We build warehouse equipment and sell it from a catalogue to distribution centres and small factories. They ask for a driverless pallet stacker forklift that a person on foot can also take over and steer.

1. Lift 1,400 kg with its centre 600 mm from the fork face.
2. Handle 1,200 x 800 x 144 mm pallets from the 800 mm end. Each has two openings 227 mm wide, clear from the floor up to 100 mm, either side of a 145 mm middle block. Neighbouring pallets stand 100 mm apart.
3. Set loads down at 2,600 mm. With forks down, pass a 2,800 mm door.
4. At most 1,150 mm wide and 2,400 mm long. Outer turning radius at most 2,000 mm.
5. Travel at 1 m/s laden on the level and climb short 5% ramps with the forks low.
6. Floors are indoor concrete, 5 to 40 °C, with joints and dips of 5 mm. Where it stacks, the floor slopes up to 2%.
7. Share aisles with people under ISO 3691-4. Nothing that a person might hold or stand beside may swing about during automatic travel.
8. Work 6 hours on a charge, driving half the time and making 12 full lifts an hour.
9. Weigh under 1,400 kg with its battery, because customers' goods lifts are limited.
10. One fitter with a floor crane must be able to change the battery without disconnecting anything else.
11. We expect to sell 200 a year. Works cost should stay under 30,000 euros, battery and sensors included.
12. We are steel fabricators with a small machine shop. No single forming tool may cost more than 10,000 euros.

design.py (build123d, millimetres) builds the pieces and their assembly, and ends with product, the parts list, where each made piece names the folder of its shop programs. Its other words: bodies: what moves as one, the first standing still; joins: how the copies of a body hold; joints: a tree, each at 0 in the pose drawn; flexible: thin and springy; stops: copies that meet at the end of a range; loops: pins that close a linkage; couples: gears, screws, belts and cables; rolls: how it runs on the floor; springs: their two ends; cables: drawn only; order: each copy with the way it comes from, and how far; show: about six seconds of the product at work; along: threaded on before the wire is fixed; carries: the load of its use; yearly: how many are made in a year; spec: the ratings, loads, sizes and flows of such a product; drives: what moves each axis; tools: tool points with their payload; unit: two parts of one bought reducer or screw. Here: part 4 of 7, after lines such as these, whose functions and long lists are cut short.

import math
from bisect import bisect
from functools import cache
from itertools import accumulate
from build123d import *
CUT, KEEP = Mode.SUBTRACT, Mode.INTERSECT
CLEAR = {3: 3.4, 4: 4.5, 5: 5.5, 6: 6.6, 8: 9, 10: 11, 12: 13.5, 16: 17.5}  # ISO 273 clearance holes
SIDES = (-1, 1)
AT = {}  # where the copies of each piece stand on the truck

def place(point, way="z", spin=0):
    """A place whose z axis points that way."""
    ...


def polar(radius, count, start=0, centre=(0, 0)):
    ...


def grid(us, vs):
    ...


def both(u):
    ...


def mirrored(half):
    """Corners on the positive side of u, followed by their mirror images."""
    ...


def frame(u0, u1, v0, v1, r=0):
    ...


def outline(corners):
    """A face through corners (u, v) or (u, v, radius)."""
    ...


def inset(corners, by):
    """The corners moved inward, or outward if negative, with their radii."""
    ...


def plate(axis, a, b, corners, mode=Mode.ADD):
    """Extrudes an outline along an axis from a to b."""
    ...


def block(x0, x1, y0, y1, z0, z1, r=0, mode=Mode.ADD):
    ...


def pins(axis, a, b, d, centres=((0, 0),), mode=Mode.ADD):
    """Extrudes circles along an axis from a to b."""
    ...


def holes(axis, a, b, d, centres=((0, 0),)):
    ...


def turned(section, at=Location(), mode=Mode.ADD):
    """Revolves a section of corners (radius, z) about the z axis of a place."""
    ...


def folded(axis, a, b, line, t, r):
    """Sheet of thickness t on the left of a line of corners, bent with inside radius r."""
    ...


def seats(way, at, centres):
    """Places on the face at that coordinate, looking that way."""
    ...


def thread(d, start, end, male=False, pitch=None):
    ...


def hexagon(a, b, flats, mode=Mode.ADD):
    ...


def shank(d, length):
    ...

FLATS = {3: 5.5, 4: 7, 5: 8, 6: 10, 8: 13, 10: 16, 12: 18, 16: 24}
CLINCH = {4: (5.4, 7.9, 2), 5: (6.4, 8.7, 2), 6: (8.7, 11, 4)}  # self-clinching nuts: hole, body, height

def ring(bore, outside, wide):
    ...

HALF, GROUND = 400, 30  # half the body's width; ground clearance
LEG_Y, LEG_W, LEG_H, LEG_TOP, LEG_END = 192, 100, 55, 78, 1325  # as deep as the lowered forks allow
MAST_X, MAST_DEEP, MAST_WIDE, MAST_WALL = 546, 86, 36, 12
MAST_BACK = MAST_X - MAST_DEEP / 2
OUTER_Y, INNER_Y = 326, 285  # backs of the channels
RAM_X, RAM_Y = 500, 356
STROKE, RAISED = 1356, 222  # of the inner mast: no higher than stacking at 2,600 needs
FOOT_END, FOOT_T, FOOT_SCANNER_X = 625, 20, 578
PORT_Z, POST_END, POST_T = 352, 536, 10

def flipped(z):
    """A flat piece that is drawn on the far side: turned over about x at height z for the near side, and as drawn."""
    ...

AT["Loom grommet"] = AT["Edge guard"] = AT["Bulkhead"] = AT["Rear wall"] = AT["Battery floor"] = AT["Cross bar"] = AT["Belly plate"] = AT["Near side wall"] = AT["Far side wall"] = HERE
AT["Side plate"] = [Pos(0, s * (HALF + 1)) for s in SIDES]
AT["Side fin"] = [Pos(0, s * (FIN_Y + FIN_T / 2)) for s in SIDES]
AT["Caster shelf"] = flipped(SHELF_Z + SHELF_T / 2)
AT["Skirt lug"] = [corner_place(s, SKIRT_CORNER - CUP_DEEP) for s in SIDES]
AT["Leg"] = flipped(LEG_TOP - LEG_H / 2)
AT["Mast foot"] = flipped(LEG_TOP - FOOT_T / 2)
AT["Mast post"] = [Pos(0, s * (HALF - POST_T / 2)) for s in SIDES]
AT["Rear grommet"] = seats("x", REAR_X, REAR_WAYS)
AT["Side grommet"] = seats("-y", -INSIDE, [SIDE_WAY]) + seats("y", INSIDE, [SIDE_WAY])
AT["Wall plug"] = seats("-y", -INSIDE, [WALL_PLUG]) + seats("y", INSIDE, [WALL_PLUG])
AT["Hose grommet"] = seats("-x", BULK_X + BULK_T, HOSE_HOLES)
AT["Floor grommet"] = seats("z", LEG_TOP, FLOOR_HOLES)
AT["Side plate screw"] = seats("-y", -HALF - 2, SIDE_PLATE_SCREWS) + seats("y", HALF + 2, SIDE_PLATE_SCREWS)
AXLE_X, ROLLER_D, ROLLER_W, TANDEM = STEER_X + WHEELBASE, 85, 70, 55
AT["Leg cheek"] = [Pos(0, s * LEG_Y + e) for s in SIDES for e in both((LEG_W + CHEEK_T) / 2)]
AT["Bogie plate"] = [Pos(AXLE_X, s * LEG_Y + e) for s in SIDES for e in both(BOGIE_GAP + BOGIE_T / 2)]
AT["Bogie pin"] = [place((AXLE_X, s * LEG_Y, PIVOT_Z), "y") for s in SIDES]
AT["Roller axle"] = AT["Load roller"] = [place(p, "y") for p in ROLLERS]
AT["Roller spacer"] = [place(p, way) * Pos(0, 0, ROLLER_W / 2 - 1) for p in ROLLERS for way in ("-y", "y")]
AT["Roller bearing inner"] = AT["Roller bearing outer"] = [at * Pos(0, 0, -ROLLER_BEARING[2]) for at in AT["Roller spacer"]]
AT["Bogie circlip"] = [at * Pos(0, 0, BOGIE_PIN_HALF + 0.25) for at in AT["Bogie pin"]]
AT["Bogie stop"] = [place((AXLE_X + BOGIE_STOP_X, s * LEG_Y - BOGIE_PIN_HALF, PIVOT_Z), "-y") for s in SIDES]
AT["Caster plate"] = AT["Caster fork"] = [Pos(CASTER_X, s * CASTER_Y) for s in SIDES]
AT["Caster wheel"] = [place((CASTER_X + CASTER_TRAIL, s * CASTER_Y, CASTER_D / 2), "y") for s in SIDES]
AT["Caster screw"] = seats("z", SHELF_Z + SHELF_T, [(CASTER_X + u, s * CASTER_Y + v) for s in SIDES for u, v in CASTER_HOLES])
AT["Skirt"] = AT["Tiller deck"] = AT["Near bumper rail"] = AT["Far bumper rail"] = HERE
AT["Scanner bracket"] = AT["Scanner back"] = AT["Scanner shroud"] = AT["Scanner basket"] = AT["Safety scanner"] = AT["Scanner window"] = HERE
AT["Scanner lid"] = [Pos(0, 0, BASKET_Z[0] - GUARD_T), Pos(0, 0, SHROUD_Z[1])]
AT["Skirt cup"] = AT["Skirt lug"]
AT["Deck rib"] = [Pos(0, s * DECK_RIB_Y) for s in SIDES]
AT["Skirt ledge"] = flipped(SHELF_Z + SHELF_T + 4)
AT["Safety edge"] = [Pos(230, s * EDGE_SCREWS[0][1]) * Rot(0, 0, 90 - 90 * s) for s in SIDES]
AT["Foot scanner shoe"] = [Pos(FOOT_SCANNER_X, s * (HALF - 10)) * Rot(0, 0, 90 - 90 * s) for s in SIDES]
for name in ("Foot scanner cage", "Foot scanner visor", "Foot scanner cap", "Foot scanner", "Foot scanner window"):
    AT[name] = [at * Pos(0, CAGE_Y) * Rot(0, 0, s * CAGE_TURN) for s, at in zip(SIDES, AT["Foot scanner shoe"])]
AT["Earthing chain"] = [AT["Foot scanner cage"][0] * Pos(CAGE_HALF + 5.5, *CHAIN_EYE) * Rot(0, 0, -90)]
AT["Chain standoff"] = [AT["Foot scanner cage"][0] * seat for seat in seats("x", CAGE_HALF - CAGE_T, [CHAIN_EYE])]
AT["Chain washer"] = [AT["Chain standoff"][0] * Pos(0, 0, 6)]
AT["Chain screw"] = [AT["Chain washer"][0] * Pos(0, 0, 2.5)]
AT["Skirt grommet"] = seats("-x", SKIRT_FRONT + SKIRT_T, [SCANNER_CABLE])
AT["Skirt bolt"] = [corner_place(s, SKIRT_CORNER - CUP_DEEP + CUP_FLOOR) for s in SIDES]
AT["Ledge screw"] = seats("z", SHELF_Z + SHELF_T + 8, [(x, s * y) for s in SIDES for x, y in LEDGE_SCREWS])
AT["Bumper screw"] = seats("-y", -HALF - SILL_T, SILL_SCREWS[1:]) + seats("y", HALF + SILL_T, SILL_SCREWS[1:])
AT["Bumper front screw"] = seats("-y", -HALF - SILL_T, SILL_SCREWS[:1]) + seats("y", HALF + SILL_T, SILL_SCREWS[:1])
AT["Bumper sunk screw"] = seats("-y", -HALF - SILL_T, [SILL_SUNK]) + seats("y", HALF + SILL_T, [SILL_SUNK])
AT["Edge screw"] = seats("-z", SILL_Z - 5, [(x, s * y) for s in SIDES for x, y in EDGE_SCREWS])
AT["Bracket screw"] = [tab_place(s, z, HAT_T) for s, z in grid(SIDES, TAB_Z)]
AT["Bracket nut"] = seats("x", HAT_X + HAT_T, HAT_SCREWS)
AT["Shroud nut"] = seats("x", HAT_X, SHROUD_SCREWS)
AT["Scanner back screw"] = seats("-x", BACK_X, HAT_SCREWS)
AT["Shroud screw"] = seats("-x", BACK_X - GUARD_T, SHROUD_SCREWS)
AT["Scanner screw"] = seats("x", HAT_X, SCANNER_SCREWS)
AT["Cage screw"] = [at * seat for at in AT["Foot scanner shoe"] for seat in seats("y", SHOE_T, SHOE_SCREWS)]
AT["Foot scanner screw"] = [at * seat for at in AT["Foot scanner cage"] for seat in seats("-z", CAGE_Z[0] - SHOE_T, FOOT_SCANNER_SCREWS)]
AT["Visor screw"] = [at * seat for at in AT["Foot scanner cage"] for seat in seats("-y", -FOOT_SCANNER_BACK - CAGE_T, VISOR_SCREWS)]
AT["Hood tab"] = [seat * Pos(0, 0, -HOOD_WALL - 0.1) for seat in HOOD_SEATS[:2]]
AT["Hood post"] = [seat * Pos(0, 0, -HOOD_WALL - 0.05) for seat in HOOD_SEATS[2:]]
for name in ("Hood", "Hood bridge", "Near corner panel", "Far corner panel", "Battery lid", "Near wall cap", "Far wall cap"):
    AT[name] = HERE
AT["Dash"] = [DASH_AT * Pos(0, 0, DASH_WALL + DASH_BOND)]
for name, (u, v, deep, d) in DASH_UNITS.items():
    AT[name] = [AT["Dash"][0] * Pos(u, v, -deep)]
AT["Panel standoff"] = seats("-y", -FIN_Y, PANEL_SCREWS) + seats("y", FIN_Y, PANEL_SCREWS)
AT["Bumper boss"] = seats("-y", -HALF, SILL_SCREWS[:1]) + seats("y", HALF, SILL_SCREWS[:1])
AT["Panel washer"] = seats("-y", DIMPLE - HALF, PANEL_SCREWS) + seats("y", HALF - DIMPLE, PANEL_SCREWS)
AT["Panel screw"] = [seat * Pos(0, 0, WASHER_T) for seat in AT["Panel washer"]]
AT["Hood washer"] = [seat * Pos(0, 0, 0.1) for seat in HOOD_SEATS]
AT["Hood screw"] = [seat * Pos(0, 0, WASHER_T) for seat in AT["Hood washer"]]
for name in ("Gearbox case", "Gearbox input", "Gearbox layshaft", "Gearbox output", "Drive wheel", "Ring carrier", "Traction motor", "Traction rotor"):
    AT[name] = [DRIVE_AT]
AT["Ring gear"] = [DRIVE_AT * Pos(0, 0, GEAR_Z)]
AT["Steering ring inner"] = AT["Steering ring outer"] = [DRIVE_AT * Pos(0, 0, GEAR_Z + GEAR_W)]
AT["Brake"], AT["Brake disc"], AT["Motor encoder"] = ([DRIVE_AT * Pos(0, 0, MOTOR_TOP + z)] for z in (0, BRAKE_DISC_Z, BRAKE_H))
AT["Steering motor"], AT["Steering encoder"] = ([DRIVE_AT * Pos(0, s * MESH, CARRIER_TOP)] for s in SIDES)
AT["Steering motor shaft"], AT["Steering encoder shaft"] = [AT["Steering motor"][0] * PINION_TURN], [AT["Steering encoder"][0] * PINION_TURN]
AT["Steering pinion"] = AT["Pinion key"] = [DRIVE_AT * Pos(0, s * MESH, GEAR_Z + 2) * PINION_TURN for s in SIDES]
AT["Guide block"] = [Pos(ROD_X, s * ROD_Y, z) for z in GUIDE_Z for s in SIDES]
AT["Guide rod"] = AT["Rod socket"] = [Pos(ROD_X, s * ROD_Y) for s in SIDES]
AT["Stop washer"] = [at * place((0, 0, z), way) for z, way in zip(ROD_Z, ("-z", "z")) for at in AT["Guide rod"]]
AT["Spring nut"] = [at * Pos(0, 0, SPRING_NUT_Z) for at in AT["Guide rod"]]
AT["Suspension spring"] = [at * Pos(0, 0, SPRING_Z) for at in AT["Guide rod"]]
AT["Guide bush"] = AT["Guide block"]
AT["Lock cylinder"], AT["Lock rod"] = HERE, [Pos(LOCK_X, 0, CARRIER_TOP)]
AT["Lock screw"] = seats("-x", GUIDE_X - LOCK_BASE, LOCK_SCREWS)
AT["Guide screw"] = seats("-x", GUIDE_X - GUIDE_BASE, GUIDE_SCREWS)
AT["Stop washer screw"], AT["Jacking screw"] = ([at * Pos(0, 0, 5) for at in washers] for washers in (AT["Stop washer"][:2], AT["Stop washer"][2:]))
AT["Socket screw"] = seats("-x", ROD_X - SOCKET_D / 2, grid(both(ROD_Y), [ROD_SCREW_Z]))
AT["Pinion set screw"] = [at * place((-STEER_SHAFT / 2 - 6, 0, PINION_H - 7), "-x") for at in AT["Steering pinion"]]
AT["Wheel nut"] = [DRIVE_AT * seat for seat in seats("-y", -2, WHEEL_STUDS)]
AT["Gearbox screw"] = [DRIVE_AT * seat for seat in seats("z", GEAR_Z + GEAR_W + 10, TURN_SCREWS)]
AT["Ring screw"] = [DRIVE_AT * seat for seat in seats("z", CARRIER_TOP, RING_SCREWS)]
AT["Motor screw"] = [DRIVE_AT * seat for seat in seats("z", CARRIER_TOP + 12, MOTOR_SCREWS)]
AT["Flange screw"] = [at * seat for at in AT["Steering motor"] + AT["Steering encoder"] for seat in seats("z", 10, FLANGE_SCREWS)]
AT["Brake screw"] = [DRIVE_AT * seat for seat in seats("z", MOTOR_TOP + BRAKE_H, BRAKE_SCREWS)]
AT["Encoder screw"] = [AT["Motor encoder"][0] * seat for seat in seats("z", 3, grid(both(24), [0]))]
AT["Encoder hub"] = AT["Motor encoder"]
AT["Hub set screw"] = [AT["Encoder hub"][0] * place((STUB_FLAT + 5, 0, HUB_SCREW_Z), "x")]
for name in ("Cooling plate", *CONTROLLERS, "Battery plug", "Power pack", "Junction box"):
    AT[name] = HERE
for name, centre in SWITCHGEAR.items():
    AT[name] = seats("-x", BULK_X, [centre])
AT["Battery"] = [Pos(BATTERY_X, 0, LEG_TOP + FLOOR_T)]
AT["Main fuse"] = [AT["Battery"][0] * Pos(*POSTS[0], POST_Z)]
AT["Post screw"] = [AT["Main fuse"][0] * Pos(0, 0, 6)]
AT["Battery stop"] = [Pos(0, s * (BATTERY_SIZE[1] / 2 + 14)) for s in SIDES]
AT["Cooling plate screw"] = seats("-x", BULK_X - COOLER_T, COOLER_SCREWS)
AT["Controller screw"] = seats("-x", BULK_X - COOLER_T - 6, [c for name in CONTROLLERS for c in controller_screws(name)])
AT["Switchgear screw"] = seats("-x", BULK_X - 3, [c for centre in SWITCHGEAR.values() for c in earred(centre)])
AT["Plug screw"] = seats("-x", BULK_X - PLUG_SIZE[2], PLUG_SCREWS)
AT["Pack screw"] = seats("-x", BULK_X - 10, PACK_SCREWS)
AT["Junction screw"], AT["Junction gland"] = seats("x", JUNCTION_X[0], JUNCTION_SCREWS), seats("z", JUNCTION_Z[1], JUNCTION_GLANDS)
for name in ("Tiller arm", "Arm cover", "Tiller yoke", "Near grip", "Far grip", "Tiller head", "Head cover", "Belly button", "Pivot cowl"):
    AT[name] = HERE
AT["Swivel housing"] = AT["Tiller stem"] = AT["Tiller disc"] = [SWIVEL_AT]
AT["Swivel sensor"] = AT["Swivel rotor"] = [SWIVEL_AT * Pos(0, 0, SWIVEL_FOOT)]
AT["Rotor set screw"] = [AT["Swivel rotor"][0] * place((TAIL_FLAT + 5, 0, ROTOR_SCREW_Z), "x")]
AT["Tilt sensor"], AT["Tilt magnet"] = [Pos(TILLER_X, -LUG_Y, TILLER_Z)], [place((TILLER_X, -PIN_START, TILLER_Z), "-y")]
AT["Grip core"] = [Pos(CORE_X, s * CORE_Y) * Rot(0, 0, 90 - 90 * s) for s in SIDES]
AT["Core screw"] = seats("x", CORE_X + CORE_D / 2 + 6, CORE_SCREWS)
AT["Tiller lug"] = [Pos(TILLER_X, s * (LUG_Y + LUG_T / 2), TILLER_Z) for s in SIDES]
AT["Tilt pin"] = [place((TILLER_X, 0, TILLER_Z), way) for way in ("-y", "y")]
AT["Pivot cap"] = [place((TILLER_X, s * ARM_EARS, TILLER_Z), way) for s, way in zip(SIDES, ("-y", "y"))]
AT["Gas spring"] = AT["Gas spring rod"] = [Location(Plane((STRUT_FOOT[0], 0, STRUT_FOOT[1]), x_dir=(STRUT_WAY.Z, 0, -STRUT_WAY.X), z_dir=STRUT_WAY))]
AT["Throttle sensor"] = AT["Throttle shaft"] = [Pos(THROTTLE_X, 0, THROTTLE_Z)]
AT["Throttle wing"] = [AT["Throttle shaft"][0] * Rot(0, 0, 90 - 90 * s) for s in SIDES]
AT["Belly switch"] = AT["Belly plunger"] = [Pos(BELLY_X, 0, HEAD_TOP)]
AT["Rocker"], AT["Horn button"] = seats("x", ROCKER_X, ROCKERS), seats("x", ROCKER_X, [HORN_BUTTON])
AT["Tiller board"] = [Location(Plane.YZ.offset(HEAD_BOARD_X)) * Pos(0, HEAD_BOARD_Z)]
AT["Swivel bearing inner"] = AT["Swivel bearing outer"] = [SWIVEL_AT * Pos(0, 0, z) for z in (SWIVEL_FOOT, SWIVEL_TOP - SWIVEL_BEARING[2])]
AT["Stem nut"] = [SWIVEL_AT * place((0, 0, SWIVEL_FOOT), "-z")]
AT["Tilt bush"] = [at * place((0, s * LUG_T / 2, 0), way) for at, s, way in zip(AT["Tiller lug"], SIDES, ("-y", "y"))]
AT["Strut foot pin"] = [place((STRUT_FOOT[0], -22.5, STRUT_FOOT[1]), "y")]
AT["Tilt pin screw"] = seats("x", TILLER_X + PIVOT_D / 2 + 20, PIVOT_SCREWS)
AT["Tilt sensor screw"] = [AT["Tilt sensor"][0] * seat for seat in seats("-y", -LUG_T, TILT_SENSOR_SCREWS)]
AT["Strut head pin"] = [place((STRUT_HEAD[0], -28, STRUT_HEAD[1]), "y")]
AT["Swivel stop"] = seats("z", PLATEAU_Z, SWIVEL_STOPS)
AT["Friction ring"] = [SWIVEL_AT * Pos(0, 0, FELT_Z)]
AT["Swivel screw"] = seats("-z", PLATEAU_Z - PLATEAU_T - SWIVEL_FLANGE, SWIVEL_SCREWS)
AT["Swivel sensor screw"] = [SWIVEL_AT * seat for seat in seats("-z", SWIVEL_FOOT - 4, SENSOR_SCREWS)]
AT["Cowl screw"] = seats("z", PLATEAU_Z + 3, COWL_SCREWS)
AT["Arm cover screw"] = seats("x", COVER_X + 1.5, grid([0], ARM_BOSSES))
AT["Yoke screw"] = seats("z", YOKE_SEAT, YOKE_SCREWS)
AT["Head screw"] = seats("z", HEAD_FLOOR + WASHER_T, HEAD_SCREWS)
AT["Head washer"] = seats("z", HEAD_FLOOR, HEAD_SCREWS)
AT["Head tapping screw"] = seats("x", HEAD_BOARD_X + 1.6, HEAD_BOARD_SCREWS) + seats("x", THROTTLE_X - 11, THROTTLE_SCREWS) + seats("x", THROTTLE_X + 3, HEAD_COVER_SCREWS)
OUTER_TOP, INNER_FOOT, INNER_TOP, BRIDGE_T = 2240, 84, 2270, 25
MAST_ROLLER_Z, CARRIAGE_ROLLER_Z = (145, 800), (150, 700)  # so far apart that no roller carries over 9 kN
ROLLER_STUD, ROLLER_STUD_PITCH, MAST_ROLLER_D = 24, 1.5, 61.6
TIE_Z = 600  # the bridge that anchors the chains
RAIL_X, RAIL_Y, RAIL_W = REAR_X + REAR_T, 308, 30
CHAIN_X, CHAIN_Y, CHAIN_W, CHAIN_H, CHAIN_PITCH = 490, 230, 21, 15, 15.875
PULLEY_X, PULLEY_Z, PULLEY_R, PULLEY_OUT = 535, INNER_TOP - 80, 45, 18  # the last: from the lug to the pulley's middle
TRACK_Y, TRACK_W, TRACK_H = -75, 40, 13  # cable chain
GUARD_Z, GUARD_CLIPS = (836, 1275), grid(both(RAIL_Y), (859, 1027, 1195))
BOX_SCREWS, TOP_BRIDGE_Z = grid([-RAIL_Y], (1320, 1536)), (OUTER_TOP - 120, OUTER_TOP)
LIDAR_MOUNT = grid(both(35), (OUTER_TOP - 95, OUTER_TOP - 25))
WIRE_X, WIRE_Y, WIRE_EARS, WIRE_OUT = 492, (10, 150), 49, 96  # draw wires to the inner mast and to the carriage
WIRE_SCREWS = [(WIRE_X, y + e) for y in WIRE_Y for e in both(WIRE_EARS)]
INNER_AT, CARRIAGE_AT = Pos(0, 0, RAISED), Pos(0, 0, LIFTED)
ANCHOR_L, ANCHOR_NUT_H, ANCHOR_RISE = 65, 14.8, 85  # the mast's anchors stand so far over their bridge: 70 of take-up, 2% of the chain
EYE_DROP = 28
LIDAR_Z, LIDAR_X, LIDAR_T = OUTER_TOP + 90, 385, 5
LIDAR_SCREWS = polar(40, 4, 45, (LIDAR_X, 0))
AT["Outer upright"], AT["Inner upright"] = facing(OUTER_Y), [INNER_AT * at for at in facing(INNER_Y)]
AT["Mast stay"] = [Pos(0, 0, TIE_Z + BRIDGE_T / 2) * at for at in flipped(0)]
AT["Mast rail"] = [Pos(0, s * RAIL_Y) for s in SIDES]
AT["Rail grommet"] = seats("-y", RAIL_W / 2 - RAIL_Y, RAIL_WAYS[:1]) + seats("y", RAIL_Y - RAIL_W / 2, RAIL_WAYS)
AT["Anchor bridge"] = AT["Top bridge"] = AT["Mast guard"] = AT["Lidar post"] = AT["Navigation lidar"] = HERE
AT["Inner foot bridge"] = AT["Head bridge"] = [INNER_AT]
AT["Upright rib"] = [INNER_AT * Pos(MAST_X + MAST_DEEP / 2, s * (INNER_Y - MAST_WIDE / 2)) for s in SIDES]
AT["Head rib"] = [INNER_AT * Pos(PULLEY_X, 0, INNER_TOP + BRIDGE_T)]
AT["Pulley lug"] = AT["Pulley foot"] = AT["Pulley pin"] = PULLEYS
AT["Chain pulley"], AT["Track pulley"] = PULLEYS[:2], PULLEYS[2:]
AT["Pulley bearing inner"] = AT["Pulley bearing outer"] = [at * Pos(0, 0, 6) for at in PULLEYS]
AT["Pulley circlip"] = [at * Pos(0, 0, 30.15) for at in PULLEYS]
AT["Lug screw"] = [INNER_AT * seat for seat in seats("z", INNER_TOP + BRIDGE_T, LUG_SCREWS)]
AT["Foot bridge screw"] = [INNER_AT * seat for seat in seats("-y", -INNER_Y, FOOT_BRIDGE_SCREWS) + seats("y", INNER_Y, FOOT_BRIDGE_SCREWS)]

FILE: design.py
ROLLER_STEP = OUTER_Y - INNER_Y
AT["Mast roller"] = AT["Mast roller stud"] = [
    rise * place((MAST_X, s * y, z), way) for rise, y, zs in ((INNER_AT, INNER_Y, MAST_ROLLER_Z), (CARRIAGE_AT, INNER_Y - ROLLER_STEP, CARRIAGE_ROLLER_Z))
    for s, way in zip(SIDES, ("-y", "y")) for z in zs]
AT["Lift chain"] = [Pos(CHAIN_X, s * CHAIN_Y, TIE_Z + BRIDGE_T + ANCHOR_RISE) for s in SIDES]
AT["Cable track"], AT["Height encoder"] = [Pos(CHAIN_X, TRACK_Y, TIE_Z + BRIDGE_T)], [Pos(WIRE_X, y, TIE_Z + BRIDGE_T) for y in WIRE_Y]
AT["Track screw"] = seats("z", TIE_Z + BRIDGE_T + 4, [(CHAIN_X - 13, TRACK_Y + e) for e in both(12)])
AT["Height encoder screw"] = seats("z", TIE_Z + BRIDGE_T + 4, WIRE_SCREWS)
AT["Wire eye"] = [INNER_AT * place((WIRE_X, WIRE_Y[0], INNER_TOP), "-z")]
AT["Guard clip"] = seats("-x", RAIL_X - 4, GUARD_CLIPS)
AT["Guard screw"] = seats("-x", RAIL_X - 6, GUARD_CLIPS)
AT["Lidar post screw"] = seats("-x", RAIL_X - 12 - LIDAR_T, LIDAR_MOUNT)
AT["Lidar screw"] = seats("-z", LIDAR_Z - LIDAR_T, LIDAR_SCREWS)


# ---------------------------------------------------------------- lift cylinders, 40 bore

BORE, BARREL_D, RAM_D = 40, 50, 32
BARREL_Z, PISTON_Z, PISTON_H = (380, 2040), 390, 50
MOUTH_SINK, LEAD_IN, ROD_LEAD_IN = 1.5, (1, 3), (0.5, 2)  # across and along: ground cones of 18 and 14 degrees for the piston seal and the wiper
GLAND_THREAD, GLAND_SPIGOT, COLLAR_H = 45, 20, 26
GLAND_BUSH, WIPER = (36, 20), (42, 5)  # outside and length
BALL_SEAT_H, ROD_PAD_H, ROD_WASHER_T = 8, 6, 2.5  # the rod's end rocks in a ball seat, and its screw on a soft pad
STEADY_Z, STEADY_T, KEEPER_T, BREATHER_Z = 1940, 16, 5, 3.5
STEADY_R = BARREL_D / 2 + 0.3
KEEPER_SCREWS = grid((RAM_X - 33, RAM_X + 33), [0])
PORT_THREAD, PORT_SPOT, PORT_FACE, PORT_SEAL_T = (13.157, 1.337), 25, 21.5, 2  # ISO 1179-1 G1/4: thread, spot face and its distance from the axis


def make_cylinder_base():
    with BuildPart() as part:
        turned([(0, LEG_TOP), (24, LEG_TOP), (25, LEG_TOP + 1), (25, BARREL_Z[0]), (19.8, BARREL_Z[0]), (19.8, PISTON_Z - 1), (18.8, PISTON_Z), (0, PISTON_Z)])
        holes("z", LEG_TOP, LEG_TOP + 21, 12)
        holes("x", -BARREL_D / 2, -PORT_FACE, PORT_SPOT, [(0, PORT_Z)])
        holes("x", -PORT_FACE, 13 - PORT_FACE, PORT_THREAD[0], [(0, PORT_Z)])
        turned([(0, 0), (5.9, 0), (5.9, 25), (0, 28.55)], place((-BARREL_D / 2, 0, PORT_Z), "x"), CUT)
        holes("z", PORT_Z - 1, PISTON_Z, 8)
    return part.part


def make_cylinder_barrel():
    (low, high), (wide, long) = BARREL_Z, LEAD_IN
    with BuildPart() as part:
        turned([(BORE / 2, low), (BARREL_D / 2, low), (BARREL_D / 2, high), (BORE / 2 + wide, high), (BORE / 2, high - long)])
        turned([(0, high), (BORE / 2 + MOUTH_SINK, high), (0, high - BORE / 2 - MOUTH_SINK)], mode=CUT)
    return part.part


def make_cylinder_fork():
    """Steadies the barrel's top, so that the rod can't buckle."""
    mouth, left, right, rail = RAM_Y + STEADY_R, RAM_X - 41, RAM_X + 41, RAIL_Y + RAIL_W / 2
    with BuildPart() as part:
        plate("z", -STEADY_T / 2, STEADY_T / 2, [(RAIL_X, rail), (MAST_BACK - 0.5, rail), (MAST_BACK - 0.5, OUTER_Y), (right + 20, OUTER_Y), (right, RAM_Y), (right, mouth), (left, mouth), (left, OUTER_Y + 6)])
        plate("z", -STEADY_T, STEADY_T, [(RAM_X - STEADY_R, mouth), (RAM_X - STEADY_R, RAM_Y - STEADY_R, STEADY_R), (RAM_X + STEADY_R, RAM_Y - STEADY_R, STEADY_R), (RAM_X + STEADY_R, mouth)], CUT)
        holes("y", mouth - 16, mouth, 6, KEEPER_SCREWS)
    return part.part


def make_cylinder_keeper():
    with BuildPart() as part:
        plate("y", -KEEPER_T / 2, KEEPER_T / 2, frame(RAM_X - 42, RAM_X + 42, -9, 9, 3))
        holes("y", -KEEPER_T, KEEPER_T, CLEAR[6], KEEPER_SCREWS)
    return part.part


def make_breather():
    with BuildPart() as part:
        turned([(0, 8), (2.5, 8), (3.5, 4), (3.5, 0), *shank(5, 4.5)])
        hexagon(0, 4, 8)
        holes("z", -4.5, 3, 2.5)
    return part.part


def make_cylinder_collar():
    with BuildPart() as part:
        turned([(25.1, -40), (28, -40), (29, -39), (29, COLLAR_H), (GLAND_THREAD / 2, COLLAR_H), (GLAND_THREAD / 2, 0), (25.1, 0)])
        holes("x", 0, BARREL_D, 5, [(0, BREATHER_Z)])  # beyond the bore, so that the seal never passes it
    return part.part


def make_cylinder_gland():
    top, bore = COLLAR_H + 10, RAM_D / 2 + 0.2
    wiper = top - WIPER[1]
    with BuildPart() as part:
        turned([(bore, -GLAND_SPIGOT), (19, -GLAND_SPIGOT), (19.8, 1 - GLAND_SPIGOT), (19.8, 6), (21.5, 6), (GLAND_THREAD / 2, 7), (GLAND_THREAD / 2, COLLAR_H - 3), (21.2, COLLAR_H - 3),
                (21.2, COLLAR_H), (29, COLLAR_H), (29, top - 1), (28, top), (bore, top)])
        holes("z", wiper, top, WIPER[0])
        holes("z", wiper - GLAND_BUSH[1], wiper, GLAND_BUSH[0])
        holes("z", top - 5, top, 4.2, grid(both(25), [0]))  # for a pin spanner
    return part.part


RAM_FOOT = BARREL_Z[1] - GLAND_SPIGOT - STROKE  # the piston's neck meets the gland at full stroke
PISTON_L, RAM_TOP = RAM_FOOT - PISTON_Z, INNER_TOP - BALL_SEAT_H


def make_piston():
    with BuildPart() as part:
        turned([(0, 0), (19, 0), (19.8, 1), (19.8, 10), (16.75, 10), (16.75, 15), (19.8, 15), (19.8, 28), (18.5, 28), (18.5, 38), (19.8, 38), (19.8, PISTON_H - 1),
                (19, PISTON_H), (19, PISTON_L), (6.5, PISTON_L), (6.5, PISTON_L + 4),
                (8, PISTON_L + 4), (8, PISTON_L + 23), (7, PISTON_L + 24), (0, PISTON_L + 24)])
    return part.part


def make_piston_rod():
    wide, long = ROD_LEAD_IN
    with BuildPart() as part:
        turned([(0, RAM_FOOT), (RAM_D / 2, RAM_FOOT), (RAM_D / 2, RAM_TOP - long), (RAM_D / 2 - wide, RAM_TOP), (0, RAM_TOP)])
        holes("z", RAM_FOOT, RAM_FOOT + 31, 16)
        holes("z", RAM_TOP - 28, RAM_TOP, 12)
    return part.part


BALL_R, BALL_Z = 17, 19.1  # DIN 6319 for M12

def make_ball_washer():
    with BuildPart() as part:
        add(ring(13, 24, BALL_SEAT_H))
        with Locations((0, 0, BALL_Z)):
            Sphere(BALL_R, mode=KEEP)
    return part.part


def make_ball_seat():
    apex, rise = BALL_Z - BALL_R / math.cos(math.radians(30)), math.tan(math.radians(30))
    with BuildPart() as part:
        add(ring(14.2, 24, 5))
        turned([(0, apex), (12, apex + 12 * rise), (0, BALL_SEAT_H)], mode=CUT)
    return part.part


ELBOW_OUT, ELBOW_UP = 38, 26  # the hose leaves upward
ELBOW_X = RAM_X - PORT_FACE - PORT_SEAL_T - ELBOW_OUT


def make_burst_valve():
    with BuildPart() as part:
        pins("z", -12, 0, PORT_THREAD[0])
        hexagon(0, ELBOW_OUT + 10, 19)
        pins("x", 0, ELBOW_UP, 16, [(0, ELBOW_OUT)])
        holes("z", -12, ELBOW_OUT + 4, 6.5)
        holes("x", 0, ELBOW_UP, 6.2, [(0, ELBOW_OUT)])
    return part.part


RAMS = [Pos(RAM_X, s * RAM_Y) for s in SIDES]
AT["Cylinder base"] = AT["Cylinder barrel"] = RAMS
AT["Cylinder collar"] = AT["Cylinder gland"] = [at * Pos(0, 0, BARREL_Z[1]) for at in RAMS]
AT["Port seal"] = [at * place((-PORT_FACE, 0, PORT_Z), "-x") for at in RAMS]
AT["Burst valve"] = [at * Pos(0, 0, PORT_SEAL_T) for at in AT["Port seal"]]
AT["Breather"] = [at * place((29, 0, BREATHER_Z), "x") for at in AT["Cylinder collar"]]
AT["Cylinder fork"] = [Pos(0, 0, STEADY_Z) * at for at in flipped(0)]
AT["Cylinder keeper"] = [Pos(0, s * (RAM_Y + STEADY_R + KEEPER_T / 2), STEADY_Z) for s in SIDES]
AT["Keeper screw"] = [at * seat for at, s, way in zip(AT["Cylinder keeper"], SIDES, ("-y", "y")) for seat in seats(way, s * KEEPER_T / 2, KEEPER_SCREWS)]
AT["Piston rod"] = [INNER_AT * at for at in RAMS]
AT["Piston"] = [at * Pos(0, 0, PISTON_Z) for at in AT["Piston rod"]]
AT["Piston seal"] = [at * Pos(0, 0, 10.7) for at in AT["Piston"]]
AT["Piston band"] = [at * Pos(0, 0, 28.15) for at in AT["Piston"]]
AT["Rod wiper"] = [at * Pos(0, 0, COLLAR_H + 5) for at in AT["Cylinder gland"]]
AT["Gland bush"] = [at * Pos(0, 0, -GLAND_BUSH[1]) for at in AT["Rod wiper"]]
AT["Cylinder screw"] = [at * place((0, 0, LEG_TOP - FOOT_T), "-z") for at in RAMS]
AT["Ball seat"] = AT["Ball washer"] = [at * Pos(0, 0, RAM_TOP) for at in AT["Piston rod"]]
AT["Rod pad"] = [at * Pos(0, 0, INNER_TOP + BRIDGE_T) for at in AT["Piston rod"]]
AT["Rod washer"] = [at * Pos(0, 0, ROD_PAD_H - 1) for at in AT["Rod pad"]]
AT["Rod screw"] = [at * Pos(0, 0, ROD_WASHER_T) for at in AT["Rod washer"]]


# ---------------------------------------------------------------- carriage and forks: drawn lowered, they stand LIFTED

FACE_X, FACE_T, FACE_HALF, FACE_TOP = 666, 35, 335, 323
FACE_BACK = FACE_X - FACE_T
BACKREST_TOP, CHEEK_Y, CARRIAGE_CHEEK_T = 492, 189, 20
FORK_L, FORK_W, FORK_TOP, FORK_T, FORK_BAR, FORK_FOOT = 1150, 185, 88, 8, 20, 32  # for a pallet 1200 x 800 x 144
HEEL_Z, HEEL_RUN, TONGUE = (25, 130), 250, 6  # the bars' heels and the blade's tongue pass through the plate and are welded on both its faces
NOSE_X, NOSE_ANGLE, NOSE_SLOT = FACE_X + FORK_L - 120, 12, 32
LUG_Z, TIP_CABLE_Y = 235, LEG_Y - FORK_W / 2 + FORK_BAR + 3
CAMERA_SCREWS = grid(both(22), [BACKREST_TOP - 25])
LOAD_SENSOR_Z = 110
DROP_X = PULLEY_X + PULLEY_R  # where chains and cable chain hang
WIRE_ARM_X, WIRE_ARM_T, WIRE_ARM_Z = WIRE_X + EYE_DROP - 11, 12, 808
TRACK_LUG_Z, TRACK_LUG_T, TRACK_END_H = 478, 8, 70
TRACK_END_SCREWS = grid([20], both(12))


def make_carriage_plate():
    face, half = ("x", FACE_BACK, FACE_X), FORK_W / 2
    mortise = [(LEG_Y - y, z) for y, z in mirrored([(half, GROUND), (half, HEEL_Z[1]), (half - FORK_BAR, HEEL_Z[1]), (half - FORK_BAR, FORK_TOP)])]
    with BuildPart() as part:
        plate(*face, mirrored([*mortise, (FACE_HALF, GROUND, 10), (FACE_HALF, 136, 6), (FACE_HALF - 22, 150, 6), (FACE_HALF, 164, 6), (FACE_HALF, FACE_TOP, 60)]))
        plate(*face, frame(-100, 100, 170, 265, 25), CUT)
        holes(*face, TIP_SENSOR, [(0, LOAD_SENSOR_Z)])
    return part.part


def make_backrest():
    face = ("x", FACE_BACK, FACE_BACK + 10)
    with BuildPart() as part:
        plate(*face, mirrored([(CHEEK_Y, BACKREST_TOP - 34, 25), (CHEEK_Y, FACE_TOP), (272, FACE_TOP), (288, 400, 60), (288, BACKREST_TOP, 16)]))
        holes(*face, 5, CAMERA_SCREWS)
    return part.part


def make_carriage_cheek():
    with BuildPart() as part:
        plate("y", -CARRIAGE_CHEEK_T / 2, CARRIAGE_CHEEK_T / 2, [(MAST_X - 30, 118, 22), (FACE_BACK, 118), (FACE_BACK, 488), (MAST_X - 30, 488, 22)])
    return part.part


BOSS_L = INNER_Y - ROLLER_STEP - CHEEK_Y - CARRIAGE_CHEEK_T


def make_roller_boss():
    with BuildPart() as part:
        turned([(ROLLER_STUD / 2, 0), (21, 0), (22, -1), (22, -BOSS_L), (ROLLER_STUD / 2, -BOSS_L)])
    return part.part


ROLLER_BAR = frame(MAST_X - 37, MAST_X + 23, 340, CARRIAGE_ROLLER_Z[1] + 26)  # between the two runs of chain


def make_roller_bar():
    """Carries an upper roller, close beside the inner upright."""
    with BuildPart() as part:
        plate("y", -BOSS_L / 2, BOSS_L / 2, ROLLER_BAR)
        holes("y", -BOSS_L, BOSS_L, ROLLER_STUD, [(MAST_X, CARRIAGE_ROLLER_Z[1])])
    return part.part


def make_anchor_lug():
    with BuildPart() as part:
        plate("z", -BRIDGE_T / 2, BRIDGE_T / 2, [(555, CHEEK_Y + CARRIAGE_CHEEK_T), (FACE_BACK, CHEEK_Y + CARRIAGE_CHEEK_T), (FACE_BACK, 247), (555, 247, 12)])
        holes("z", -BRIDGE_T, BRIDGE_T, CLEAR[16], [(DROP_X, CHAIN_Y)])
    return part.part


def make_wire_arm():
    """Holds the carriage's draw wire over its encoder when the forks are down."""
    root, y, top = CHEEK_Y + CARRIAGE_CHEEK_T, WIRE_Y[1], WIRE_ARM_Z + 12
    face = ("x", WIRE_ARM_X, WIRE_ARM_X + WIRE_ARM_T)
    with BuildPart() as part:
        plate(*face, [(root, 640), (root, 680), (y + 12, 740, 20), (y + 12, top, 10), (y - 12, top, 10), (y - 12, 730, 30)])
        holes(*face, 6, [(y, WIRE_ARM_Z)])
    return part.part


def make_track_lug():
    face, half = ("z", TRACK_LUG_Z - TRACK_LUG_T, TRACK_LUG_Z), TRACK_W / 2 + 4
    with BuildPart() as part:
        plate(*face, [(FACE_BACK, TRACK_Y - half), (FACE_BACK, TRACK_Y + half), (DROP_X + 8, TRACK_Y + half, 5), (DROP_X + 8, TRACK_Y - half, 5)])
        holes(*face, 6, [(DROP_X + u, TRACK_Y + v) for u, v in TRACK_END_SCREWS])
    return part.part


def make_track_end():
    """The cable chain's moving end; the clamp under it takes the lead's pull."""
    half = TRACK_H / 2
    with BuildPart() as part:
        plate("y", -TRACK_W / 2, TRACK_W / 2, [(-half, -12), (half, -12), (half, 0), (28, 0), (28, 4), (half, 4), (half, TRACK_END_H), (-half, TRACK_END_H)])
        block(-4.5, 4.5, -16, 16, 0, TRACK_END_H, mode=CUT)
        holes("z", -12, 0, 8)
        holes("z", 0, 4, CLEAR[6], TRACK_END_SCREWS)
    return part.part


def make_fork_blade():
    tip, half = FACE_X + FORK_L, FORK_W / 2
    nose = Plane((NOSE_X, 0, FORK_TOP), x_dir=(math.cos(math.radians(NOSE_ANGLE)), 0, -math.sin(math.radians(NOSE_ANGLE))), z_dir=(math.sin(math.radians(NOSE_ANGLE)), 0, math.cos(math.radians(NOSE_ANGLE))))
    with BuildPart() as part:
        folded("y", -half, half, [(tip + 10, FORK_TOP - (tip + 10 - NOSE_X) * math.tan(math.radians(NOSE_ANGLE))), (NOSE_X, FORK_TOP), (FACE_BACK - TONGUE, FORK_TOP)], FORK_T, 15)
        for s in SIDES:
            block(FACE_BACK - TONGUE, FACE_X, *sorted((s * (half - FORK_BAR), s * half)), FORK_TOP - FORK_T, FORK_TOP, mode=CUT)
        waste = outline(frame(20, 160, -100, 100)) - outline([(0, -half), (20, -half), (122, -52, 40), (122, 52, 40), (20, half), (0, half)])
        extrude(nose.offset(5) * waste, -20, dir=nose.z_dir, mode=CUT)
        extrude(nose.offset(5) * outline(frame(22, 160, -NOSE_SLOT / 2, NOSE_SLOT / 2, 12)), -20, dir=nose.z_dir, mode=CUT)  # the tip sensor looks out here
        block(AXLE_X - 95, AXLE_X + 95, -42, 42, 70, 90, 20, CUT)  # over the load rollers
    return part.part


def make_fork_bar():
    under = FORK_TOP - FORK_T
    with BuildPart() as part:
        plate("y", -FORK_BAR / 2, FORK_BAR / 2, [(FACE_BACK, HEEL_Z[0]), (FACE_X, HEEL_Z[0]), (FACE_X + HEEL_RUN, FORK_FOOT), (NOSE_X - 110, FORK_FOOT, 100), (NOSE_X - 6, under - 24, 8),
                                                 (NOSE_X - 6, under), (FACE_X, under), (FACE_X, HEEL_Z[1]), (FACE_BACK, HEEL_Z[1])])
    return part.part


TIP_X, TIP_Z, TIP_SENSOR = NOSE_X - 40, 60, 18


def make_tip_bracket():
    with BuildPart() as part:
        plate("x", TIP_X - 6, TIP_X, [(-24, FORK_TOP - FORK_T), (-24, 42, 8), (24, 42, 8), (24, FORK_TOP - FORK_T)])
        holes("x", TIP_X - 6, TIP_X, TIP_SENSOR, [(0, TIP_Z)])
    return part.part


def make_tip_sensor():
    with BuildPart() as part:
        turned([(0, 5), (10, 5), (11, 4), (11, 0), (TIP_SENSOR / 2, 0), (TIP_SENSOR / 2, -30), (6, -30), (6, -40), (0, -40)])
    return part.part


def make_load_sensor():
    """Screwed in from behind, so that its face stays 5 under the steel that stops the pallet."""
    with BuildPart() as part:
        turned([(0, 15), (6, 15), (6, 5), (0, 5)])
        hexagon(0, 5, 24)
        pins("z", -30, 0, TIP_SENSOR)
    return part.part


def make_pallet_camera():
    with BuildPart() as part:
        plate("x", FACE_BACK - 4, FACE_BACK, frame(-32, 32, 440, BACKREST_TOP - 16, 4))
        plate("x", FACE_BACK - 30, FACE_BACK + 24, frame(-34, 34, 402, 449, 5))
        pins("x", FACE_BACK + 24, FACE_BACK + 28, 24, [(0, 425)])
        holes("x", FACE_BACK - 4, FACE_BACK, CLEAR[5], CAMERA_SCREWS)
    return part.part


FORKS = [CARRIAGE_AT * Pos(0, s * LEG_Y) for s in SIDES]
AT["Carriage plate"] = AT["Backrest"] = AT["Wire arm"] = AT["Track lug"] = AT["Pallet camera"] = [CARRIAGE_AT]
AT["Wire eye"].append(CARRIAGE_AT * place((WIRE_ARM_X, WIRE_Y[1], WIRE_ARM_Z), "-x", 90))
AT["Track end"] = [CARRIAGE_AT * Pos(DROP_X, TRACK_Y, TRACK_LUG_Z)]
AT["Track end screw"] = [AT["Track end"][0] * seat for seat in seats("z", 4, TRACK_END_SCREWS)]
AT["Carriage cheek"] = [CARRIAGE_AT * Pos(0, s * (CHEEK_Y + CARRIAGE_CHEEK_T / 2)) for s in SIDES]
AT["Roller boss"] = AT["Mast roller"][4::2]
AT["Roller bar"] = [CARRIAGE_AT * Pos(0, s * (CHEEK_Y + CARRIAGE_CHEEK_T + BOSS_L / 2)) for s in SIDES]
AT["Anchor lug"] = [CARRIAGE_AT * Pos(0, 0, LUG_Z) * at for at in flipped(0)]
AT["Fork blade"] = AT["Tip bracket"] = FORKS
AT["Fork bar"] = [at * Pos(0, e) for at in FORKS for e in both((FORK_W - FORK_BAR) / 2)]
AT["Tip sensor"] = [at * place((TIP_X, 0, TIP_Z), "x") for at in FORKS]
AT["Load sensor"] = [CARRIAGE_AT * place((FACE_BACK, 0, LOAD_SENSOR_Z), "-x")]
AT["Chain anchor"] = [CARRIAGE_AT * Pos(DROP_X, s * CHAIN_Y, LUG_Z + BRIDGE_T / 2) for s in SIDES]
ANCHOR_SEATS = [at * Pos(0, 0, -ANCHOR_RISE) for at in AT["Lift chain"]] + AT["Chain anchor"]
AT["Anchor nut"] = [at * place((0, 0, -BRIDGE_T - k * ANCHOR_NUT_H), "-z") for k in (0, 1) for at in ANCHOR_SEATS] + ANCHOR_SEATS[:2]
AT["Camera screw"] = [CARRIAGE_AT * seat for seat in seats("-x", FACE_BACK - 4, CAMERA_SCREWS)]


# ---------------------------------------------------------------- control box

BOX_T, BOX_HALF, BOX_Z, BOX_FRONT, BOX_BACK, DOOR_X, DOOR_DEEP = 2, 340, (1290, 1566), 250, RAIL_X, 229, 18
BOX_SIDE = BOX_HALF - BOX_T
BUTTON_HOLE, BUTTON_PITCH = 22.3, 60
BUTTONS = [(-82 - BUTTON_PITCH * column, z) for z in (1457, 1401) for column in range(4)]
SIDE_BUTTONS = {"stop": (310, 1421), "start": (364, 1423), "reset": (364, 1359)}
SCREEN_AT, SCREEN_SIZE = (96, 1428), (203, 140)
SCREEN_SCREWS = [(SCREEN_AT[0] + u, SCREEN_AT[1] + v) for u, v in grid(both(95), both(50))]
LATCH_Y, LATCH_Z = 293, 1424
LATCH_SCREWS = grid([LATCH_Y], (LATCH_Z - 32, LATCH_Z + 32))
FRAME_W, GASKET_T = 20, 4.5  # the gasket is squeezed to 3
HINGE_Z, HINGE_X = (1350, 1510), 248.5
HINGE_SCREWS = [[(HINGE_X + s * 10.5, z + e) for z in HINGE_Z for e in both(13)] for s in SIDES]
TOWER_X, TOWER_Z, TOWER_OUT = 360, 1504, 46
TOWER_HOLES = polar(31, 4, 180)[:3]
TOWER_SCREWS = [(TOWER_X + u, TOWER_Z + v) for u, v in TOWER_HOLES]
GLANDS = [(400, y) for y in (192, 252, 312)]
GLAND_PLATE, GLAND_PLATE_T, GLAND_SCREWS = frame(300, 458, 140, BOX_HALF, 4), 3, grid((315, 446), (152, 322))
GLAND_Z, CLAMP_Z = BOX_Z[0] - GLAND_PLATE_T, (41, 50)
BUNDLE, BUNDLE_Z = [(404, 272), (432, 272), (418, 297)], 1150  # the conduits where they are tied
DOOR_STUDS = grid((-41, -276), [1520])  # for the door's loom
RADIO_AT, LIDAR_CABLE = (365, 200), (400, 275)
RADIO_SCREWS = [(RADIO_AT[0], RADIO_AT[1] + e) for e in both(35)]
PLATE_X, PLATE_SCREWS = BOX_BACK - 12, grid(both(270), (1326, 1530))  # mounting plate
RAIL_Z, RAIL_SCREWS = 1440, [(y, 1440) for y in (52, 258)]
COMPUTER_SCREWS = grid((-250, -70), (1375, 1485))
BOARD_AT, BOARD_SIZE, BOARD_HOLES = (-8, 1430), (80, 120), grid(both(34), both(54))
BOARD_SCREWS = [(BOARD_AT[0] + u, BOARD_AT[1] + v) for u, v in BOARD_HOLES]
# The box hangs on pivots at its far rear corner. With its two screws out it swings aside, still wired, and the battery is lifted out
SWING, SWING_BAR, SWING_LUG_T, SWING_PIN, SWING_WASHER = 90, (50, 16), 10, (10, 12), 1.5
SWING_AT, SWING_Z = (BOX_BACK - SWING_BAR[1] / 2, BOX_HALF + SWING_BAR[1] / 2), (BOX_Z[0] - 5, BOX_Z[1] + 1)
SWING_SCREWS, SWING_STOP = grid((BOX_BACK - 40, BOX_BACK - 20), (1308, 1548)), (BOX_BACK + FLATS[8] / 2, 384)


def make_box_shell():
    with BuildPart() as part:
        folded("y", -BOX_SIDE, BOX_SIDE, [(BOX_FRONT, BOX_Z[0]), (BOX_BACK, BOX_Z[0]), (BOX_BACK, BOX_Z[1]), (BOX_FRONT, BOX_Z[1])], BOX_T, 2)
        holes("x", BOX_BACK - BOX_T, BOX_BACK, CLEAR[8], BOX_SCREWS)
        holes("x", BOX_BACK - BOX_T, BOX_BACK, 8.7, PLATE_SCREWS)  # for clinch standoffs M6
        plate("z", BOX_Z[0], BOX_Z[0] + BOX_T, frame(335, 430, 165, BOX_HALF + 10, 6), CUT)  # the conduits' plugs pass here
        holes("z", BOX_Z[0], BOX_Z[0] + BOX_T, CLINCH[4][0], GLAND_SCREWS)
        holes("z", BOX_Z[1] - BOX_T, BOX_Z[1], CLEAR[4], RADIO_SCREWS)
        holes("z", BOX_Z[1] - BOX_T, BOX_Z[1], 20, [RADIO_AT])
        holes("z", BOX_Z[1] - BOX_T, BOX_Z[1], 12, [LIDAR_CABLE])
    return part.part

def make_gland_plate():
    face = ("z", GLAND_Z, BOX_Z[0])
    with BuildPart() as part:
        plate(*face, GLAND_PLATE)
        holes(*face, 32.4, GLANDS)
        holes(*face, CLEAR[4], GLAND_SCREWS)
    return part.part


def box_side(buttons, hinged):
    with BuildPart() as part:
        plate("y", -BOX_T / 2, BOX_T / 2, [(BOX_FRONT, BOX_Z[0]), (BOX_BACK, BOX_Z[0], 4), (BOX_BACK, BOX_Z[1], 4), (BOX_FRONT, BOX_Z[1])])
        holes("y", -BOX_T, BOX_T, BUTTON_HOLE, [SIDE_BUTTONS[b] for b in buttons] + [(TOWER_X, TOWER_Z)])
        holes("y", -BOX_T, BOX_T, CLINCH[4][0], TOWER_SCREWS + HINGE_SCREWS[1] * hinged)
        if not hinged:
            holes("y", -BOX_T, BOX_T, CLEAR[6], SWING_SCREWS)
    return part.part


def make_near_box_side():
    return box_side(SIDE_BUTTONS, True)


def make_far_box_side():
    return box_side(["stop"], False)


def make_swing_bar():
    (wide, thick), (low, high) = SWING_BAR, SWING_Z
    with BuildPart() as part:
        block(BOX_BACK - wide, BOX_BACK, BOX_HALF, BOX_HALF + thick, low, high)
        holes("y", BOX_HALF, BOX_HALF + thick, 6, SWING_SCREWS)
        for a, b in ((low, low + 18), (high - 18, high)):
            holes("z", a, b, 8, [SWING_AT])
    return part.part


def make_box_lug():
    """Welded on the far rail, it reaches round the cylinder."""
    rail = RAIL_Y + RAIL_W / 2
    with BuildPart() as part:
        plate("z", 0, SWING_LUG_T, [(RAIL_X, rail), (496, rail), (471, 340, 20), (471, 366, 10), (490, 388, 6), (472, 399, 10), (446, 366, 20), (446, 334, 12)])
        holes("z", 0, SWING_LUG_T, SWING_PIN[0] + 0.2, [SWING_AT])
        holes("z", 0, SWING_LUG_T, 8, [SWING_STOP])
    return part.part


def make_swing_pin():
    d, long = SWING_PIN
    with BuildPart() as part:
        turned([(0, long + 7), (7.3, long + 7), (8, long + 6.3), (8, long), (d / 2, long), (d / 2, 0), *shank(8, 13)])
        hexagon(long + 3, long + 7, 5, CUT)
    return part.part


def make_box_door():
    # its corners are drawn as bent, before they are welded shut
    face, lip, bend = ("x", DOOR_X, DOOR_X + BOX_T), DOOR_X + DOOR_DEEP, 2 + BOX_T
    with BuildPart() as part:
        folded("y", bend - BOX_HALF, BOX_HALF - bend, [(lip, BOX_Z[1]), (DOOR_X, BOX_Z[1]), (DOOR_X, BOX_Z[0]), (lip, BOX_Z[0])], BOX_T, 2)
        folded("z", BOX_Z[0] + bend, BOX_Z[1] - bend, [(lip, BOX_HALF), (DOOR_X, BOX_HALF), (DOOR_X, -BOX_HALF), (lip, -BOX_HALF)], BOX_T, 2)
        plate(*face, frame(SCREEN_AT[0] - 89, SCREEN_AT[0] + 89, SCREEN_AT[1] - 63, SCREEN_AT[1] + 63, 2), CUT)
        plate(*face, frame(LATCH_Y - 13, LATCH_Y + 13, 1400, 1448, 2), CUT)
        holes(*face, BUTTON_HOLE, BUTTONS)
        holes(*face, CLEAR[4], SCREEN_SCREWS + LATCH_SCREWS)
        holes(*face, 4, DOOR_STUDS)
        holes("y", -BOX_HALF, -BOX_SIDE, CLINCH[4][0], HINGE_SCREWS[0])
    return part.part


def make_door_stud():
    with BuildPart() as part:
        turned([(0, 0), (2, 0), (2, 9.5), (1.5, 10), (0, 10)])
    return part.part


MOUTH = frame(-BOX_SIDE, BOX_SIDE, BOX_Z[0] + BOX_T, BOX_Z[1] - BOX_T, 2)


def round_the_mouth(thick, outer, inner):
    with BuildPart() as part:
        plate("x", 0, thick, inset(MOUTH, outer))
        plate("x", 0, thick, [(y, z, 4) for y, z, _ in inset(MOUTH, inner)], CUT)
    return part.part


def make_sealing_frame():
    """One in the box and one in the door."""
    return round_the_mouth(BOX_T, 0.2, FRAME_W)


def hinge_leaf(side):
    """A leaf on z = 0 with its knuckles along y; side 1 carries the pin."""
    with BuildPart() as part:
        block(*sorted((side * 5.2, side * 17)), -21, 21, 0, 6, 2)
        for a, b in ([(-21, -8), (8, 21)] if side > 0 else [(-7.8, 7.8)]):
            pins("y", a, b, 10, [(0, 6)])
            block(*sorted((0, side * 8)), a, b, 1, 6)
        pins("y", -8, 8, 4 + 0.1 * (side < 0), [(0, 6)], Mode.ADD if side > 0 else CUT)
        holes("z", 0, 3, CLEAR[4], grid([side * 10.5], both(13)))
        holes("z", 3, 6, 8, grid([side * 10.5], both(13)))
    return part.part


CAM_X, CAM_SQUARE = BOX_FRONT + BOX_T, frame(LATCH_Y - 3.5, LATCH_Y + 3.5, LATCH_Z - 3.5, LATCH_Z + 3.5)


def make_door_latch():
    with BuildPart() as part:
        plate("x", DOOR_X - 7, DOOR_X, [(LATCH_Y - 21, 1376, 18), (LATCH_Y + 21, 1376, 18), (LATCH_Y + 19, 1467, 6), (LATCH_Y - 19, 1467, 6)])
        plate("x", DOOR_X - 7, DOOR_X - 5.5, frame(LATCH_Y - 14, LATCH_Y + 14, 1434, 1461, 3), CUT)
        plate("x", DOOR_X - 9, DOOR_X - 5, frame(LATCH_Y - 8, LATCH_Y + 8, 1425, 1453, 2))
        pins("x", DOOR_X - 10, DOOR_X - 7, 17, [(LATCH_Y, 1403)])
        plate("x", DOOR_X - 10, DOOR_X - 8, frame(LATCH_Y - 1, LATCH_Y + 1, 1398, 1408), CUT)
        plate("x", DOOR_X, CAM_X - 0.1, frame(LATCH_Y - 12.5, LATCH_Y + 12.5, LATCH_Z - 23.5, LATCH_Z + 23.5, 2))
        holes("x", DOOR_X + 6, CAM_X, 12.1, [(LATCH_Y, LATCH_Z)])
        holes("x", DOOR_X + 6, DOOR_X + 10.2, 16.2, [(LATCH_Y, LATCH_Z)])
        holes("x", DOOR_X - 5, DOOR_X, 4, LATCH_SCREWS)
    return part.part


def make_latch_spindle():
    with BuildPart() as part:
        turned([(0, DOOR_X + 6.1), (8, DOOR_X + 6.1), (8, DOOR_X + 10.1), (6, DOOR_X + 10.1), (6, CAM_X), (0, CAM_X)], place((0, LATCH_Y, LATCH_Z), "x"))
        plate("x", CAM_X, CAM_X + 3.8, CAM_SQUARE)
        holes("x", CAM_X - 8, CAM_X + 4, 5, [(LATCH_Y, LATCH_Z)])
    return part.part


def make_latch_cam():
    """A quarter turn takes it from behind the box's frame."""
    with BuildPart() as part:
        plate("x", CAM_X, CAM_X + 4, frame(LATCH_Y - 9, LATCH_Y + 36, LATCH_Z - 9, LATCH_Z + 9, 6))
        plate("x", CAM_X, CAM_X + 4, inset(CAM_SQUARE, -0.05), CUT)
        plate("y", LATCH_Y + 14, LATCH_Y + 36, [(CAM_X, LATCH_Z + 1), (CAM_X + 3, LATCH_Z + 9), (CAM_X, LATCH_Z + 9)], CUT)  # ramps that draw the door in
        plate("z", LATCH_Z - 9, LATCH_Z + 9, [(CAM_X, LATCH_Y + 28), (CAM_X + 3, LATCH_Y + 36), (CAM_X, LATCH_Y + 36)], CUT)
    return part.part


def make_touchscreen():
    (y, z), (wide, high) = SCREEN_AT, SCREEN_SIZE
    with BuildPart() as part:
        plate("x", DOOR_X - 6, DOOR_X, frame(y - wide / 2, y + wide / 2, z - high / 2, z + high / 2, 5))
        plate("x", DOOR_X - 6, DOOR_X - 5.4, frame(y - 77, y + 77, z - 46, z + 46), CUT)
        plate("x", DOOR_X, DOOR_X + 30, frame(y - 88, y + 88, z - 62, z + 62, 3))
        holes("x", DOOR_X - 5, DOOR_X, 4, SCREEN_SCREWS)
    return part.part


BUTTON_THREAD = [thread(22, (0, 0, -2), (0, 0, -12), True, 1)]
STEM = [(11, 0), (11, -12), (10, -12), (10, -42), (0, -42)]  # through a 22.3 panel hole


@cache
def panel_unit(head):
    with BuildPart() as part:
        turned([*head, *STEM])
    return part.part


LAMP = ((0, 14), (12, 13, 3), (12, 7), (14.5, 7, 1), (14.5, 0))
PUSH = ((0, 11), (11.5, 11, 1), (11.5, 9), (14.5, 9, 1), (14.5, 0))
MUSHROOM = ((0, 36), (18, 35, 4), (20, 24), (11, 21), (11, 12), (14.5, 12, 1), (14.5, 0))
BLANK = ((0, 2.5), (14, 2, 1), (14, 0))


def make_key_switch():
    """Its x axis points up."""
    with BuildPart() as part:
        add(panel_unit(((0, 14), (9, 14, 1), (9, 10), (14.5, 10, 2), (14.5, 0))))
        plate("y", -1, 1, [(-4, 13), (4, 13), (10, 24, 5), (10, 37, 7), (-10, 37, 7), (-10, 24, 5)])
        turned(frame(9, 10.6, -0.8, 0.8), place((-12, 0, 32), "z") * Rot(55, 0, 0))
        plate("y", -1, 1, [(-19, 24, 6), (-19, 41, 6), (-34, 41, 6), (-38, 36), (-58, 35, 2), (-58, 30, 2), (-38, 29), (-34, 24, 6)])
    return part.part


def make_legend_holder():
    with BuildPart() as part:
        plate("z", 0, 1, [(-14, -14, 13), (28, -14, 1), (28, 14, 1), (-14, 14, 13)])
        block(16, 27, -13, 13, 1, 2.5)
        holes("z", 0, 1, BUTTON_HOLE)
    return part.part


def make_data_socket():
    with BuildPart() as part:
        add(panel_unit(((0, 3), (7, 3), (7, 6), (10, 6, 1), (10, 2), (12, 2), (12, 0))))
        block(-16, 16, -13, 13, 0, 2, 3)
    return part.part


TOWER_D, TOWER_TIERS, TIER_H, TIER_PITCH = 70, 81, 36, 48


def make_signal_tower():
    """Its flange lies on y = 0 and it stands out toward +y."""
    tiers = [c for k in range(3) for z in [TOWER_TIERS + k * TIER_PITCH] for c in ((35, z), (24, z), (24, z + TIER_H), (35, z + TIER_H))]
    with BuildPart() as part:
        turned([(0, 0), (40, 0), (40, 4, 1.5), (24, 5), (22, 22), (0, 22)], place((0, 0, 0), "y"))
        plate("x", -17.5, 17.5, frame(18, TOWER_OUT + 22, -20, 24, 16))
        pins("x", -22, 22, 16, [(TOWER_OUT, 0)])
        pins("y", TOWER_OUT, TOWER_OUT + 22.5, 5, grid(both(11), (-7, 11)))  # screws of the knuckle
        turned([(0, 15), (17, 15), (17, 46), (32, 50), (32, 64), (35, 66), *tiers, (35, 226, 5), (0, 228)], Pos(0, TOWER_OUT))
        holes("y", 0, 8, CLEAR[4], TOWER_HOLES)
        holes("y", 4, 12, 8, TOWER_HOLES)
        pins("y", -5, 0, 22)
        holes("y", -5, 20, 14)
    return part.part


def make_conduit_gland():
    with BuildPart() as part:
        turned([(12.6, -10), (16, -10), (16, 0), (19, 0), (19, 30), (17, 34), (17, 50), (15, 54), (12.6, 54)])
        hexagon(0, 8, 39)
        holes("z", 0, 8, 25.2)
    return part.part


def make_conduit_clamp():
    with BuildPart() as part:
        turned(frame(17, 17.8, *CLAMP_Z))
        pins("y", -11, 11, 8, [(-21.4, sum(CLAMP_Z) / 2)])
    return part.part


def make_radio():
    with BuildPart() as part:
        block(-36, 36, -48, 48, 0, 21, 4)
        holes("z", 0, 8, 4, grid([0], both(35)))
    return part.part


def make_mounting_plate():
    face = ("x", PLATE_X - 4, PLATE_X)
    with BuildPart() as part:
        plate(*face, frame(-285, 285, 1315, 1541, 5))
        holes(*face, CLEAR[6], PLATE_SCREWS)
        holes(*face, 4, RAIL_SCREWS + COMPUTER_SCREWS)
        holes(*face, 4.2, BOARD_SCREWS)  # for clinch standoffs M3
    return part.part
